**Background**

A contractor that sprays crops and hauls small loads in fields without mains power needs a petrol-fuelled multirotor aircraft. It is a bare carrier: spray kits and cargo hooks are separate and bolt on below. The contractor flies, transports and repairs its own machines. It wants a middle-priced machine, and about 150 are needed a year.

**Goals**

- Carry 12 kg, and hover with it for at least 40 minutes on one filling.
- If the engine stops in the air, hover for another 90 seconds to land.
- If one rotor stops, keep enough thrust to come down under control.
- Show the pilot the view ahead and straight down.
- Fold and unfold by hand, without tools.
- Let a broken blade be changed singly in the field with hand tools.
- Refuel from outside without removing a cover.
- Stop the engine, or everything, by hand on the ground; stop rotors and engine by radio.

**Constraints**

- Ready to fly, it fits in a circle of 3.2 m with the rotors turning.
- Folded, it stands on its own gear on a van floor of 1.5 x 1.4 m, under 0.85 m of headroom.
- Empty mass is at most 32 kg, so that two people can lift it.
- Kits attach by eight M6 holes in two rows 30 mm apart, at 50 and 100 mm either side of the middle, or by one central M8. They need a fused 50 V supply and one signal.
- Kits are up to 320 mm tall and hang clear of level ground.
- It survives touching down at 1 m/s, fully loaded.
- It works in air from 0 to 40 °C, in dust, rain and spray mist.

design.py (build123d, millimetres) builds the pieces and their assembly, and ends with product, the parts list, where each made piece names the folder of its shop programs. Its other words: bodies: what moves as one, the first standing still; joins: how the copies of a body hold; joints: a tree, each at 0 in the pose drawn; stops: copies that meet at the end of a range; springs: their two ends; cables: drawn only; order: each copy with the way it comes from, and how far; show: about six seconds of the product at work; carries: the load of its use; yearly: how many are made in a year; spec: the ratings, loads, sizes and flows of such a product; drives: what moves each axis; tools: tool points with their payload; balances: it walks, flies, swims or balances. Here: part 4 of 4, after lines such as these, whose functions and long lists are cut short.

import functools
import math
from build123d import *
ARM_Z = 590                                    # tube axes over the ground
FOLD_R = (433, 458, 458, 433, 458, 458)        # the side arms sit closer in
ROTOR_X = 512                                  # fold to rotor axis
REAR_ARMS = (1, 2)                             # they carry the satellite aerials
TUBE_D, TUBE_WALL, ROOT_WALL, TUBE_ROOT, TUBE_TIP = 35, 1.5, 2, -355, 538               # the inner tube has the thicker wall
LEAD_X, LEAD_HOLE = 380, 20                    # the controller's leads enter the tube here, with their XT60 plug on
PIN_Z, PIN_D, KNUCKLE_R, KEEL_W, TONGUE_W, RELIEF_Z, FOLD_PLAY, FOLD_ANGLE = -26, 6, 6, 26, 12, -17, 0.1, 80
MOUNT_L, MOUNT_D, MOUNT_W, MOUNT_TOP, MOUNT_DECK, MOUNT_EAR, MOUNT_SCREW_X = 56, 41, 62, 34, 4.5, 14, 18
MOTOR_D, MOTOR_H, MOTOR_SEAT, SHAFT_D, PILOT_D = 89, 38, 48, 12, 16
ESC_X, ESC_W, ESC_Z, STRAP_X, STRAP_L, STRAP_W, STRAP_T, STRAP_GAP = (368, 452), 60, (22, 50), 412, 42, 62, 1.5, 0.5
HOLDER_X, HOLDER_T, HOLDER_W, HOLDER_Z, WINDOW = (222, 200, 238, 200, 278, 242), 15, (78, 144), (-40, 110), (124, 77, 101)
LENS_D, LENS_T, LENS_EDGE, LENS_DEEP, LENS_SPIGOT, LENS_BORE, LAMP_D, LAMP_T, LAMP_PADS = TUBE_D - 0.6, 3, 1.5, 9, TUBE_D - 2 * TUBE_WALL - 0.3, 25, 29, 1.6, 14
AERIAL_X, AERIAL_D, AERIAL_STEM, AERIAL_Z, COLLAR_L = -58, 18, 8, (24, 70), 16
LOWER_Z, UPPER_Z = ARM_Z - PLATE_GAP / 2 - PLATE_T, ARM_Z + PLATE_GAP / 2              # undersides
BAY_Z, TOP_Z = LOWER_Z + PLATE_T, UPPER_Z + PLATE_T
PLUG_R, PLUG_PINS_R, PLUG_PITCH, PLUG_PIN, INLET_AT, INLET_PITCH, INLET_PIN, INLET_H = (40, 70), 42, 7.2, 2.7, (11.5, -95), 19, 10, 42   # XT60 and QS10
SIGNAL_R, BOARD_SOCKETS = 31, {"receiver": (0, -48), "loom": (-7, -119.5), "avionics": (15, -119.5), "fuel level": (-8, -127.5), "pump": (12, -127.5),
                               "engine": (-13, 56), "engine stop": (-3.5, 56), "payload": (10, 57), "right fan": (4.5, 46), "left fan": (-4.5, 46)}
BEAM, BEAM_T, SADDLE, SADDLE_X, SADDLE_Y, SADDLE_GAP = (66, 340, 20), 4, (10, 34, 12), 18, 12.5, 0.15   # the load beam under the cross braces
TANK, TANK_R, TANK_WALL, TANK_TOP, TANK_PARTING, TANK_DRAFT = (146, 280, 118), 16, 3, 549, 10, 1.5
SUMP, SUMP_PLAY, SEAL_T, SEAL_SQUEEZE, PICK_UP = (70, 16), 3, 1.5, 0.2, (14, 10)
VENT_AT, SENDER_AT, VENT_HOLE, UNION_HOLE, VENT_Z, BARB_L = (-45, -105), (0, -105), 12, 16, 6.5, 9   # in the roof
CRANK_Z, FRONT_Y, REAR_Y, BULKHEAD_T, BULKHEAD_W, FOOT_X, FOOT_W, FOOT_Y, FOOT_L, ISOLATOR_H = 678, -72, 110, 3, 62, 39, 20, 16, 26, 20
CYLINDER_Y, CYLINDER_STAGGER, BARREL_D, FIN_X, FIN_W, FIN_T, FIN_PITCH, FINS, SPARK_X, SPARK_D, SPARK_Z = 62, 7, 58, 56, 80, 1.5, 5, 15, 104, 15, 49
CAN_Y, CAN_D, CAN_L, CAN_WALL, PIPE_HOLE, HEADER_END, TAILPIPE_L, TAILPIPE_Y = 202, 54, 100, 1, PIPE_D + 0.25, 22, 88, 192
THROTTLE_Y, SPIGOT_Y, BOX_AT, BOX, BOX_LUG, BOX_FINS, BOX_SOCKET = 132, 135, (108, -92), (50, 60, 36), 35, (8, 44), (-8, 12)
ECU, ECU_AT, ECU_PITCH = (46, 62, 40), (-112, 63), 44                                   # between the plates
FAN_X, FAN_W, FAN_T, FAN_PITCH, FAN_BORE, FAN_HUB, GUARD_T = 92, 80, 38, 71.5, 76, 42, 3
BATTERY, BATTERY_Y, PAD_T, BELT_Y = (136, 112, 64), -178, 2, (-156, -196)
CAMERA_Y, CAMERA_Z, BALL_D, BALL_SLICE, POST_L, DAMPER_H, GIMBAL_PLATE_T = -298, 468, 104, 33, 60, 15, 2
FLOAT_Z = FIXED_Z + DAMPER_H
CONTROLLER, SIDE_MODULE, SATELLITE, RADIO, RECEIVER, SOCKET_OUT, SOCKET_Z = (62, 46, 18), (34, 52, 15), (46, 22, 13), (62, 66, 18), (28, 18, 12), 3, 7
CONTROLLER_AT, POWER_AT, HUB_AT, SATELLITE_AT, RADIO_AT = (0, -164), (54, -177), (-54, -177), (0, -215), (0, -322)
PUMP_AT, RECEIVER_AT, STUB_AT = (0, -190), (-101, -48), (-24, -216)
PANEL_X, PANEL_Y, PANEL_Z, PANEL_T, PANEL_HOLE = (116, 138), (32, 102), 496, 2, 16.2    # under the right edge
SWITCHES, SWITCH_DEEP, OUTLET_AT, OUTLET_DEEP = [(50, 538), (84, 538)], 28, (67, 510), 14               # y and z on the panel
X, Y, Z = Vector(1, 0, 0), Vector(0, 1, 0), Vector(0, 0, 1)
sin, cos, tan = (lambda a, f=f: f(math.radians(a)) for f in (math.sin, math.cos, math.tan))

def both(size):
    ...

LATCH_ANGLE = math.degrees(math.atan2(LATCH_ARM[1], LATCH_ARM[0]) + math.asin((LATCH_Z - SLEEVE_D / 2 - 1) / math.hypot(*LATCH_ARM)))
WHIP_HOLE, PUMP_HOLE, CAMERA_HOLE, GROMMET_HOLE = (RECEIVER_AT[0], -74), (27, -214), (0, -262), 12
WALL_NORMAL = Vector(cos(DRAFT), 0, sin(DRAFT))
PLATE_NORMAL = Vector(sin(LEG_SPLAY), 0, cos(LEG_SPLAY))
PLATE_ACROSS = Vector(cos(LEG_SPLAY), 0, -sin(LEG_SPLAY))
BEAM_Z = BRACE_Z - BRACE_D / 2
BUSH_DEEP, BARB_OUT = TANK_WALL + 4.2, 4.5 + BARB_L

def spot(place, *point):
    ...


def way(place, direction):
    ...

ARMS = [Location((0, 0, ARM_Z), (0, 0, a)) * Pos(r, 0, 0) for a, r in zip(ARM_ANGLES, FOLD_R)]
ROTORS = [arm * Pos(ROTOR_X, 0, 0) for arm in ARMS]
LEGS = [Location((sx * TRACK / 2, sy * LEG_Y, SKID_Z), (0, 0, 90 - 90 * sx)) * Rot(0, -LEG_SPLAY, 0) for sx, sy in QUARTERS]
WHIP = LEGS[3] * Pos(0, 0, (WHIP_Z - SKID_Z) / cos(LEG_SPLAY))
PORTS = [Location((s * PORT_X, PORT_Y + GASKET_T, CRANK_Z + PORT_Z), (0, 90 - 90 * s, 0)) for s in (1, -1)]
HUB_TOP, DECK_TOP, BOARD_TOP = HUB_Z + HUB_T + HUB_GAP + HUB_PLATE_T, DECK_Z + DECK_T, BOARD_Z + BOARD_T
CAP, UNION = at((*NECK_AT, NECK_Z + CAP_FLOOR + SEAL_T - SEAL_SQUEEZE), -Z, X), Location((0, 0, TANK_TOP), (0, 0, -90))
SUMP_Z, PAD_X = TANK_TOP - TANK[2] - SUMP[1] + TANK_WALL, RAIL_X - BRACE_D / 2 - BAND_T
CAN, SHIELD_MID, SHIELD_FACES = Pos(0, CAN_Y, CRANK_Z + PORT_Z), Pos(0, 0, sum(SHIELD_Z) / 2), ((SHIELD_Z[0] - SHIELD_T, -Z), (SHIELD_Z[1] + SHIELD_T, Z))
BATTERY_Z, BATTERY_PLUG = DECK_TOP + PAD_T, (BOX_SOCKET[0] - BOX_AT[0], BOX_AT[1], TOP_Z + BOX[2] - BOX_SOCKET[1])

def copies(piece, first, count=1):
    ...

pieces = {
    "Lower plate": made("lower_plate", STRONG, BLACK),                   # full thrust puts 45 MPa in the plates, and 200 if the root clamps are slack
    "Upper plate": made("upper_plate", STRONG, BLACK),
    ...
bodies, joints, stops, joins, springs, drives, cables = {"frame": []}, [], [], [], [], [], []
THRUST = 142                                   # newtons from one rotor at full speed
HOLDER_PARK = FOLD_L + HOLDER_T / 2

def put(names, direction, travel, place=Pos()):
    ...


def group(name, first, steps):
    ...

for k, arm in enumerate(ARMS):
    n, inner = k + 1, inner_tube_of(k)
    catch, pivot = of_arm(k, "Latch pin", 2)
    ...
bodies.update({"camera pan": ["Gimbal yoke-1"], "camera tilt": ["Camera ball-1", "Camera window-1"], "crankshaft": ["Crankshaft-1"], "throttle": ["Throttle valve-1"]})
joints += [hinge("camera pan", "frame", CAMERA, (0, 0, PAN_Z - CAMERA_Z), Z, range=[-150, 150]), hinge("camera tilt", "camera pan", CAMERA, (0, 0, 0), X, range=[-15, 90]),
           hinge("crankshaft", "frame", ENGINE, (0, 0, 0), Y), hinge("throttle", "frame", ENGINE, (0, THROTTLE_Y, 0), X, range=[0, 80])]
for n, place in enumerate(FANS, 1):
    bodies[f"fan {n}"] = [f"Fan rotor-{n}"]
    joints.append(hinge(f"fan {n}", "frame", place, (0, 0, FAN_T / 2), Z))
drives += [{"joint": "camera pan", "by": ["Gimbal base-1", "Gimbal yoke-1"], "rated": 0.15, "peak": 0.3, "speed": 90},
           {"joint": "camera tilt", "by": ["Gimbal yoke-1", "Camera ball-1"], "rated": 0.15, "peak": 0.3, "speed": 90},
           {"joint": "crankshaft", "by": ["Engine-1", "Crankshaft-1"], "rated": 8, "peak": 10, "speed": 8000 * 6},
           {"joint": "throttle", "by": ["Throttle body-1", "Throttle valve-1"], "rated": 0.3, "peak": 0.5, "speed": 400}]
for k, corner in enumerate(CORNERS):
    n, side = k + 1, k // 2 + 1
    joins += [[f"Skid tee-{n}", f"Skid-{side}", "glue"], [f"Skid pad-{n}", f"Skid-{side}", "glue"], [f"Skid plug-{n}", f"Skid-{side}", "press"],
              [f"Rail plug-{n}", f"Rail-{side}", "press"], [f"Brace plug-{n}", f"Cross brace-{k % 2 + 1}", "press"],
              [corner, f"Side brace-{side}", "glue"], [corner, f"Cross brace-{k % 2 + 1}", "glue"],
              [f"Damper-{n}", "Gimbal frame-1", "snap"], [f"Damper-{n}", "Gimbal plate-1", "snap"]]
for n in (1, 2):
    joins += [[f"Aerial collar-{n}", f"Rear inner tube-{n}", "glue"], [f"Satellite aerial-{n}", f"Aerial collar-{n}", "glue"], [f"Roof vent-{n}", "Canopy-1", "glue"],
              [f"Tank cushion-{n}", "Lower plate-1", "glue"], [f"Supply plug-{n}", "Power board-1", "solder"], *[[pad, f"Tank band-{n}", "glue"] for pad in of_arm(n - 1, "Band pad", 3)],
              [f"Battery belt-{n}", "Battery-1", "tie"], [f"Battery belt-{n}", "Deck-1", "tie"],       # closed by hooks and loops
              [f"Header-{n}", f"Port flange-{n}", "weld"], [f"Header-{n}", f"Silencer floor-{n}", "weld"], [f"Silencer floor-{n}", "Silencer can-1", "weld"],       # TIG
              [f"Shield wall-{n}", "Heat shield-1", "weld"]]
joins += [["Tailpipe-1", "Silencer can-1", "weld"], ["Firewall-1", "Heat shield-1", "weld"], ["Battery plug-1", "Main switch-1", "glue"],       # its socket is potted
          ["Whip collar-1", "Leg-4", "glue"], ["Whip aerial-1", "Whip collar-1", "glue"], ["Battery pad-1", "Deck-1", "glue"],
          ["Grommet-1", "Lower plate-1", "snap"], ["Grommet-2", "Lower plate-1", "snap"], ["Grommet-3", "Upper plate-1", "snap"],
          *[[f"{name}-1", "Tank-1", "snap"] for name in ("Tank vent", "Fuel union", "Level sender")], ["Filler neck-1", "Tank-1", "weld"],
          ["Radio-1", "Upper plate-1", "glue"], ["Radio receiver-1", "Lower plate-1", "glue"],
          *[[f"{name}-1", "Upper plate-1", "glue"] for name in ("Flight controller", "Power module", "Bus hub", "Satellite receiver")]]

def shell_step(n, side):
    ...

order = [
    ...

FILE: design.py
    group("tank", copies("Tank band", 1, 2), [
        put(copies("Band pad", 1, 6), Z, 130), put("@vessel", Z, 150), put("Pick-up-1", Z, 140), put(["Fuel union-1", "Tank vent-1"], Z, 20), put("Level sender-1", Z, 115), put("@cap", Z, 20)]),
    group("battery switch", "Main switch-1", [put("Battery plug-1", Z, 15)]), group("battery deck", "Deck-1", [put("Battery pad-1", Z, 10)]),
    group("camera", ["Gimbal base-1", "Gimbal yoke-1", "Camera ball-1", "Camera window-1"], [
        put("Gimbal frame-1", Z, 25), put(copies("Damper", 1, 4), Z, 10), put("Gimbal plate-1", Z, 10), put(copies("Gimbal screw", 1, 4), Z, 15)]),
    group("canopy", "Canopy-1", [put(copies("Roof vent", 1, 2), Z, 10)]),
    {"put": ["Lower plate-1"]}, put(copies("Grommet", 1, 2), Z, 10), put("Radio receiver-1", Z, 10), put("Radio aerial-1", -Z, 10), put("Engine controller-1", Z, 10), put(copies("Controller screw", 1, 2), -Z, 15),
    put(copies("Root clamp", 1, 12), Z, 10), put(copies("Clamp screw", 1, 24), -Z, 15),
    put(copies("Board standoff", 1, 6), Z, 10), put(copies("Board screw", 1, 6), -Z, 15),
    put(copies("Leg socket", 1, 4), -Z, 20), put(copies("Socket screw", 1, 16), Z, 15),
    put(copies("Rail hanger", 1, 4), -Z, 20), put(copies("Hanger screw", 1, 8), Z, 15), put(copies("Tank cushion", 1, 2), -Z, 10), put("Fuel pump-1", -Z, 10), put(copies("Pump screw", 1, 2), -Z, 30),
    put("@top", Z, 30), put(copies("Clamp bolt", 1, 24), Z, 45),
    # The clamp bolts are drawn tight once the arms have slid in and their key screws are home. All leads are plugged into the board before the engine covers it.
    *[put(f"@arm {k + 1}", X, 130, arm) for k, arm in enumerate(ARMS)], put(copies("Root key screw", 1, 6), Z, 15), put("@board", Z, 70), put(copies("Board screw", 7, 6), Z, 15),
    shell_step(1, Pos()), shell_step(2, Rot(0, 0, 180)), put(copies("Shell washer", 1, 6), -Z, 10), put(copies("Shell screw", 1, 6), -Z, 12),
    put("@tank", -Z, 40), put(copies("Rail", 1, 2), Y, 260), put(copies("Rail set screw", 1, 4), -Z, 10),
    put(copies("Rail plug", 1, 4)[::2], Y, 15), put(copies("Rail plug", 1, 4)[1::2], -Y, 15),
    put("@gear 1", -Z, 45, LEGS[0]), put("@gear 2", -Z, 45, LEGS[2]), put(copies("Leg bolt", 1, 4)[::2], Y, 40), put(copies("Leg bolt", 1, 4)[1::2], -Y, 40),
    put(copies("Leg nut", 1, 4)[::2], -Y, 15), put(copies("Leg nut", 1, 4)[1::2], Y, 15), put(copies("Cross brace", 1, 2), X, 420),
    put(copies("Brace plug", 1, 2), X, 15), put(copies("Brace plug", 3, 2), -X, 15),
    *[{"put": copies("Beam saddle", 1, 4)[k::2], "path": [[0, 0, 18], [0, y, 0]]} for k, y in enumerate((150, -150))], put("Load beam-1", -Z, 20), put(copies("Saddle screw", 1, 8), -Z, 20),
    put("Switch panel-1", -Z, 10), put(copies("Panel screw", 1, 2), -Z, 12), put([*copies("Stop switch", 1, 2), "Payload socket-1"], X, 35), put(copies("Switch nut", 1, 3), -X, 28),
    put("Rectifier-1", Z, 20), put("@battery switch", Z, 20), put(copies("Box screw", 1, 4), Z, 12), put(["Flight controller-1", "Power module-1", "Bus hub-1", "Satellite receiver-1"], Z, 10),
    put("@power unit", Z, 130), put(copies("Isolator screw", 5, 4), Z, 15),
    put("@battery deck", Z, 10), put(copies("Deck screw", 5, 4), Z, 15), put("Battery-1", Z, 80), {"put": copies("Battery belt", 1, 2), "in_place": "threaded"},
    put(copies("Camera post", 1, 4), -Z, 70), put(copies("Post screw", 1, 4), Z, 15), put("@camera", -Z, 30), put(copies("Post screw", 5, 4), -Z, 15),
    put("@canopy", Z, 140), *[put(copies(piece, first, 3), WALL_NORMAL, 12, Rot(0, 0, turn)) for first, turn in ((1, 0), (4, 180)) for piece in ("Canopy washer", "Canopy screw")],
    *[{"put": [f"Blade holder-{k + 1}"], "path": [way(arm, -X * (HOLDER_X[k] - HOLDER_PARK - 15)), [0, 0, 80]]} for k, arm in enumerate(ARMS)],
]

# ---- Wiring
# 50 V bus: the generator feeds the rectifier (120 A), which feeds supply plug 2; the 12S buffer battery (270 A) feeds the main switch (300 A), and that supply plug 1.
#   Hover takes 108 A in all. Full thrust takes 13.5 kW, 320 A at the battery's loaded 42 V, of which the battery gives 200.
#   The main switch measures the battery's current and reports it to the rectifier, which holds the charge to 12 A (2C), and to the flight controller.
#   Each arm plug feeds one 80 A speed controller (17 A in hover, 54 A at full thrust) through the tubes and the fold; three phases go on to its motor, and 12 V to its arm's lamp.
#   A 4 A fuse feeds the two fans, which run whenever the bus is live. A 6.3 A fuse feeds the payload socket, whose third pin carries the flight controller's signal.
# Stop switch 1 is the master switch: its make contact turns the main switch off, and its break contact stops the engine, so that the whole bus is dead.
#   Stop switch 2 stops the engine alone. While the rotors turn, they and the engine are stopped by radio.
# 12 V engine rail, 3 A, from a fused step-down converter on the power board, through both stop switches: engine controller and fuel pump.
#   The engine controller drives both spark plugs, the injector and the throttle servo, reads the engine's sensors and starts it through the rectifier.
# 12 V avionics rail, 3 A, from a second one: through the power module to the radio, which feeds the camera gimbal and sends its video from the stub aerial.
# 5 V rail, 3 A, from the power module, which has a fused feed of its own from the bus and takes the avionics rail only as its reserve:
#   flight controller, and through it the bus hub, the satellite receiver, the radio receiver and the level sender.
#   The loom takes the six throttle signals and the payload's to the power board, and brings back the radio receiver's signal, the fuel level and the bus voltage.
# Fuel: from the pick-up in the sump through the union and the pump to the throttle body's spigot, ahead of the firewall; the vent's hose hangs open in front of the tank.
# The small plugs (one in each lamp's lead too), the cable ties and the hose clips are left out, and a lead of several cores is drawn as one or two
PLUS, MINUS, SIGNAL, COAX, HOSE = "#c81e1e rubber", "black rubber", "#8c8c90 rubber", "#202024 rubber", "#d8c23a rubber"


def lead(d, finish, corners, place=Pos(), fold=None):
    """A cable along corners, each rounded to a little over three diameters; what lies at x > 0 of place rides on fold."""
    points = [Vector(p) for p in corners]
    runs = [(b - a).normalized() for a, b in zip(points, points[1:])]
    through = [(points[0], runs[0])]
    for corner, before, after in zip(points[1:], runs, runs[1:]):
        back = 3.2 * d * tan(before.get_angle(after) / 2)
        through += [(corner - before * back, before), (corner + after * back, after)] if back > 0.1 else [(corner, after)]
    through.append((points[-1], runs[-1]))
    cables.append({"d": d, "finish": finish, "through": [[fold if fold and p.X > 0 else "frame", spot(place, *p), way(place, run)] for p, run in through]})


def twin(corners):
    """A red and a black core side by side."""
    for finish, shift in ((PLUS, Vector(0.8, 0.8, 0.8)), (MINUS, Vector(-0.8, -0.8, -0.8))):
        points = [Vector(p) + shift for p in corners]
        for end, inner in ((0, 1), (-1, -2)):
            run = (points[inner] - points[end]).normalized()
            points[end] -= run * shift.dot(run)
        lead(1.8, finish, points)


def through_arm(y, z):
    """Waves on both sides of the fold hold 58 mm of slack or more; the folding arm draws out 38 at most."""
    waves = lambda start, count: [(start, y, z), *[(start + 20 + 30 * k, y + 9 * (-1) ** k, z) for k in range(count)], (start + 10 + 30 * count, y, z)]
    return [*waves(-250, 7), (-8, y, z), (8, y, z), *waves(30, 10)]


BOOT_Z, PLUG_Z, PLUG_TOP = ESC_Z[0] - 7, BOARD_TOP + 4 - ARM_Z, BOARD_TOP + INLET_H
for k, arm in enumerate(ARMS):
    fold, centre = f"fold {k + 1}", -FOLD_R[k]
    for y, pad, finish in zip(both(PLUG_PITCH), both(LAMP_PADS), (MINUS, PLUS)):
        lead(4, finish, [(centre + PLUG_R[1], y, PLUG_Z), *through_arm(y, PLUG_Z), (LEAD_X, y, PLUG_Z), (LEAD_X, y, BOOT_Z)], arm, fold)
        lead(1.5, finish, [(LEAD_X + 5, y / 3, BOOT_Z), (LEAD_X + 5, y / 3, 0), (TUBE_TIP - 30, pad, 0), (TUBE_TIP - LENS_DEEP - LAMP_T, pad, 0)], arm, fold)
    lead(2.5, SIGNAL, [(centre + SIGNAL_R, 0, BOARD_TOP - ARM_Z), (centre + SIGNAL_R, 0, 6), (centre + 120, 0, 6), (centre + 160, 0, 0), *through_arm(0, 0), (LEAD_X - 4.5, 0, 0), (LEAD_X - 4.5, 0, BOOT_Z)], arm, fold)
    for y in (-6, 0, 6):
        lead(3.5, MINUS, [(ESC_X[1], y, MOUNT_TOP + 4.8), (ROTOR_X - MOTOR_D / 2 + 1, y, MOUNT_TOP + 4.8)], arm, fold)

LEVEL, BOX_SIDE, BOX_BACK, ECU_SIDE, ECU_TOP = TOP_Z + SOCKET_Z, BOX_AT[0] - BOX[0] / 2, BOX_AT[1] + BOX[1] / 2, ECU_AT[0] + ECU[0] / 2, BAY_Z + ECU[2]
(CONTROLLER_FRONT, CONTROLLER_BACK), (MODULE_FRONT, MODULE_BACK), (_, SATELLITE_BACK), (_, RADIO_BACK), (RECEIVER_FRONT, _) = [
    [place[1] + y for y in both(size[1] + 2 * SOCKET_OUT)] for place, size in ((CONTROLLER_AT, CONTROLLER), (POWER_AT, SIDE_MODULE), (SATELLITE_AT, SATELLITE), (RADIO_AT, RADIO), (RECEIVER_AT, RECEIVER))]


def from_board(socket, z, dx=0):
    x, y = BOARD_SOCKETS[socket]
    return [(x + dx, y, BOARD_TOP), (x + dx, y, z)]


# Battery, main switch, rectifier and generator
for dy, across, finish in zip(both(INLET_PITCH), (-52, -33), (MINUS, PLUS)):
    for s in (1, -1):
        x, y = s * INLET_AT[0], INLET_AT[1] + dy
        lead(6.5, finish, [(x, y, PLUG_TOP), (x, y, 650), (s * BOX_SIDE, y, 650)])
    x, y, z = BATTERY_PLUG[0], BATTERY_PLUG[1] + dy, BATTERY_PLUG[2] + INLET_H
    lead(6.5, finish, [(x, y, z), (x, y, z + 22), (across - 22, y + 2, z + 22), (across, y + 2, z + 22), (across, BATTERY_Y + BATTERY[1] / 2, z + 22)])
for z in (12, 4, -4):
    lead(6.5, MINUS, [(39, -61, CRANK_Z + z), (39, BOX_AT[1], CRANK_Z + z), (BOX_SIDE, BOX_AT[1], CRANK_Z + z)])
lead(2.5, SIGNAL, [(s * BOX_SIDE, -115, 640) for s in (-1, 1)])
# Fans
for s, socket in ((1, "right fan"), (-1, "left fan")):
    twin([*from_board(socket, 603), (s * 62, -13, 603), (s * 62, -13, CRANK_Z - FAN_W / 2)])
# Avionics
lead(5, SIGNAL, [*from_board("loom", LEVEL, 7), (0, CONTROLLER_BACK, LEVEL)])
twin([*from_board("avionics", LEVEL), (POWER_AT[0] + 7, BOARD_SOCKETS["avionics"][1], LEVEL), (POWER_AT[0] + 7, MODULE_BACK, LEVEL)])
twin([(0, CONTROLLER_FRONT, LEVEL), (0, SATELLITE_BACK, LEVEL)])
twin([(0, RADIO_BACK, LEVEL), (*CAMERA_HOLE, LEVEL), (*CAMERA_HOLE, 595), (0, CAMERA_Y, 595), (0, CAMERA_Y, FLOAT_Z)])
twin([*from_board("receiver", 603), (-70, RECEIVER_AT[1], 603), (-70, RECEIVER_AT[1], BAY_Z + SOCKET_Z), (RECEIVER_AT[0] + RECEIVER[0] / 2, RECEIVER_AT[1], BAY_Z + SOCKET_Z)])
lead(1.5, COAX, [spot(WHIP, *(PLATE_ACROSS * 20 + PLATE_NORMAL * 2)), spot(WHIP, *(PLATE_ACROSS * 20 + PLATE_NORMAL * 12)), spot(WHIP, 0, -13, 34), (WHIP_HOLE[0] - 8, WHIP_HOLE[1], 520), (*WHIP_HOLE, 540),
                 (*WHIP_HOLE, BAY_Z + SOCKET_Z), (WHIP_HOLE[0], RECEIVER_FRONT, BAY_Z + SOCKET_Z)])
lead(2, COAX, [(*STUB_AT, LOWER_Z + 6), (*STUB_AT, 585), (-20, -240, 603), (-20, -240, LEVEL), (-12, -268, LEVEL), (-12, RADIO_BACK, LEVEL)])
for s, k in zip((1, -1), REAR_ARMS):
    x = s * POWER_AT[0]
    twin([(x - 7 * s, MODULE_BACK, LEVEL), (x - 7 * s, -130.5, LEVEL), (21 * s, -130.5, LEVEL), (21 * s, CONTROLLER_BACK, LEVEL)])
    twin([(x, MODULE_FRONT, LEVEL), (x, -232, LEVEL), (24 * s, -262, LEVEL), (24 * s, RADIO_BACK, LEVEL)])
    in_arm = [spot(ARMS[k], x, 0, z) for x, z in ((AERIAL_X, AERIAL_Z[0] - 5), (AERIAL_X, 10), (TUBE_ROOT - 10, 10), (TUBE_ROOT - 30, 19), (48 - FOLD_R[k], 19))]
    lead(2, COAX, [*in_arm, (24 * s, -125, ARM_Z + 19), (24 * s, -125, 641), (14 * s, -193, 641), (14 * s, -193, LEVEL), (14 * s, SATELLITE_BACK, LEVEL)])


def to_panel(y, z, deep, x, rise):
    """From above the lower plate's window down to a terminal behind the panel."""
    return [(x, y, rise), (x, y, z), (PANEL_X[1] - deep, y, z)]


# Stop switches and payload socket
(MASTER_Y, SWITCH_Z), (ENGINE_STOP_Y, _) = SWITCHES

for side, y, x in ((-1, MASTER_Y - 4, 100), (1, ENGINE_STOP_Y + 4, 104)):
    lead(1.6, PLUS, [*from_board("engine stop", 604 + side, 1.25 * side), (40, 52 + 2 * side, 604 + side), *to_panel(y, SWITCH_Z - 3, SWITCH_DEEP, x, 604 + side)])
lead(1.6, PLUS, [(PANEL_X[1] - SWITCH_DEEP, MASTER_Y + 4, SWITCH_Z - 3), (104, MASTER_Y + 4, SWITCH_Z - 3), (104, ENGINE_STOP_Y - 4, SWITCH_Z - 3), (PANEL_X[1] - SWITCH_DEEP, ENGINE_STOP_Y - 4, SWITCH_Z - 3)])
for side, finish in ((-1, MINUS), (1, SIGNAL)):
    lead(1.6, finish, [(-BOX_SIDE, side - 68, 629), (73 - side, side - 68, 629), (73 - side, 30, 629), *to_panel(MASTER_Y + 4 * side, SWITCH_Z + 3, SWITCH_DEEP, 104, 629)])
lead(4, MINUS, [*from_board("payload", 599), (50, 60, 599), (109, OUTLET_AT[0], 599), (109, OUTLET_AT[0], OUTLET_AT[1]), (PANEL_X[1] - OUTLET_DEEP, *OUTLET_AT)])
# Engine and fuel
twin([*from_board("engine", 601), (ECU_SIDE, BOARD_SOCKETS["engine"][1], 601)])
lead(3, SIGNAL, [(HUB_AT[0] - 7, MODULE_BACK, LEVEL), (HUB_AT[0] - 7, -110, LEVEL), (-70, -60, LEVEL), (-70, 10, LEVEL), (-107, 61, LEVEL), (-107, 61, ECU_TOP)])
lead(2.5, SIGNAL, [(-94, BOX_BACK, LEVEL), (-94, -40, LEVEL), (-114, -10, LEVEL), (-114, 62, LEVEL), (-114, 62, ECU_TOP)])
lead(3, SIGNAL, [(-103, 66, ECU_TOP), (-103, 66, LEVEL), (0, 52, LEVEL), (0, 52, CRANK_Z - 39)])
lead(4, SIGNAL, [(-103, 72, ECU_TOP), (-103, 72, LEVEL), (-10, 60, LEVEL), (22, 100, LEVEL), (22, THROTTLE_Y + 5, LEVEL), (22, THROTTLE_Y + 5, CRANK_Z - 12)])
for s, y, down in ((-1, 88, (-104, 78)), (1, 94, (-112, 85))):
    spark = (s * (SPARK_X - SPARK_D / 2), CYLINDER_Y + s * CYLINDER_STAGGER, CRANK_Z + SPARK_Z - 3)
    lead(5, MINUS, [spark, (-43, y, spark[2]), (-43, y, LEVEL), (*down, LEVEL), (*down, ECU_TOP)])
PUMP_Y, PUMP_Z, PUMP_END, UNDER_Z = PUMP_AT[1], LOWER_Z - 17, 11 + BARB_L, TANK_TOP + VENT_Z
twin([*from_board("pump", 604), (PUMP_HOLE[0] - 6, -150, 604), (*PUMP_HOLE, 604), (*PUMP_HOLE, PUMP_Z), (7, PUMP_HOLE[1], PUMP_Z), (7, PUMP_Y - 12, PUMP_Z)])
lead(2.5, SIGNAL, [*from_board("fuel level", 598), (-8, -145, 598), (-8, -145, 571), (*SENDER_AT, 571), (*SENDER_AT, UNDER_Z + 3.5)])
lead(5, HOSE, [(0, 0, SUMP_Z + PICK_UP[1] + BARB_L), spot(UNION, 0, 0, -BUSH_DEEP - BARB_L)])
lead(5, MINUS, [(VENT_AT[0], VENT_AT[1] - BARB_OUT, UNDER_Z), (VENT_AT[0], -150, UNDER_Z), (VENT_AT[0], -150, TANK_TOP - TANK[2] + 20)])
lead(5, HOSE, [(-BARB_OUT, 0, UNDER_Z), (-30, 0, UNDER_Z), (-28, -125, UNDER_Z - 1), (-37, -160, UNDER_Z - 1), (-38, PUMP_Y, PUMP_Z), (-PUMP_END, PUMP_Y, PUMP_Z)])
lead(5, HOSE, [(PUMP_END, PUMP_Y, PUMP_Z), (42, PUMP_Y, PUMP_Z), (29, -150, UNDER_Z - 1), (29, 78, UNDER_Z - 1), (0, 106, UNDER_Z), (0, SPIGOT_Y, UNDER_Z), (0, SPIGOT_Y, CRANK_Z - 17 - BARB_L)])


def every(pattern, value):
    return {pattern.format(n): value for n in range(1, 7)}


show = [
    {"move": every("latch {}", LATCH_ANGLE), "seconds": 0.3},
    {"move": every("fold {}", FOLD_ANGLE), "seconds": 0.8},
    {"move": every("fold {}", 0), "seconds": 0.8},
    {"move": {**every("latch {}", 0), **{f"holder {k + 1}": x - HOLDER_PARK for k, x in enumerate(HOLDER_X)}}, "seconds": 0.6},
    {"move": {**every("blade {}a", 90), **every("blade {}b", 90), "crankshaft": 720, "throttle": 20, "fan 1": 720, "fan 2": 720}, "seconds": 0.8},
    {"move": {**every("rotor {}", 1080), "crankshaft": 3600, "fan 1": 3600, "fan 2": 3600, "throttle": 70, "camera pan": 60, "camera tilt": 70}, "seconds": 1.5, "steady": True},
    {"move": {**every("rotor {}", 2160), "crankshaft": 6480, "fan 1": 6480, "fan 2": 6480, "camera pan": -90, "camera tilt": 20}, "seconds": 1.5, "steady": True},
]

product = {
    "name": "Petrol-electric agricultural hexacopter", "yearly": 150,
    "pieces": pieces, "bodies": bodies, "joins": joins, "joints": joints, "stops": stops, "springs": springs, "drives": drives, "cables": cables, "order": order, "show": show,
    "balances": True,
    "tools": [{"on": "Load beam-1", "at": [0, 0, BEAM_Z - BEAM_T], "payload_kg": 12}],
    "carries": [{"on": ["Load beam-1"], "newtons": 120}],
    "spec": {"grams": 28800, "volts": 50, "watts": 6000,
             "loads": [{"on": "Motor mount-2", "newtons": THRUST, "way": [0, 0, 1], "at": spot(ROTORS[1], 0, 0, MOUNT_TOP)}],
             "flows": [{"of": "petrol", "bar": 0.1, "in": spot(UNION, 0, 0, 1 - BUSH_DEEP - BARB_L), "out": spot(UNION, 0, 1 - BARB_OUT, VENT_Z), "bore": 2},
                       {"of": "exhaust gas", "bar": 0.1, "in": spot(PORTS[0], 0, -5, 0), "out": spot(CAN, 0, TAILPIPE_Y + TAILPIPE_L - CAN_Y - 2, 0), "bore": 16}]},
}
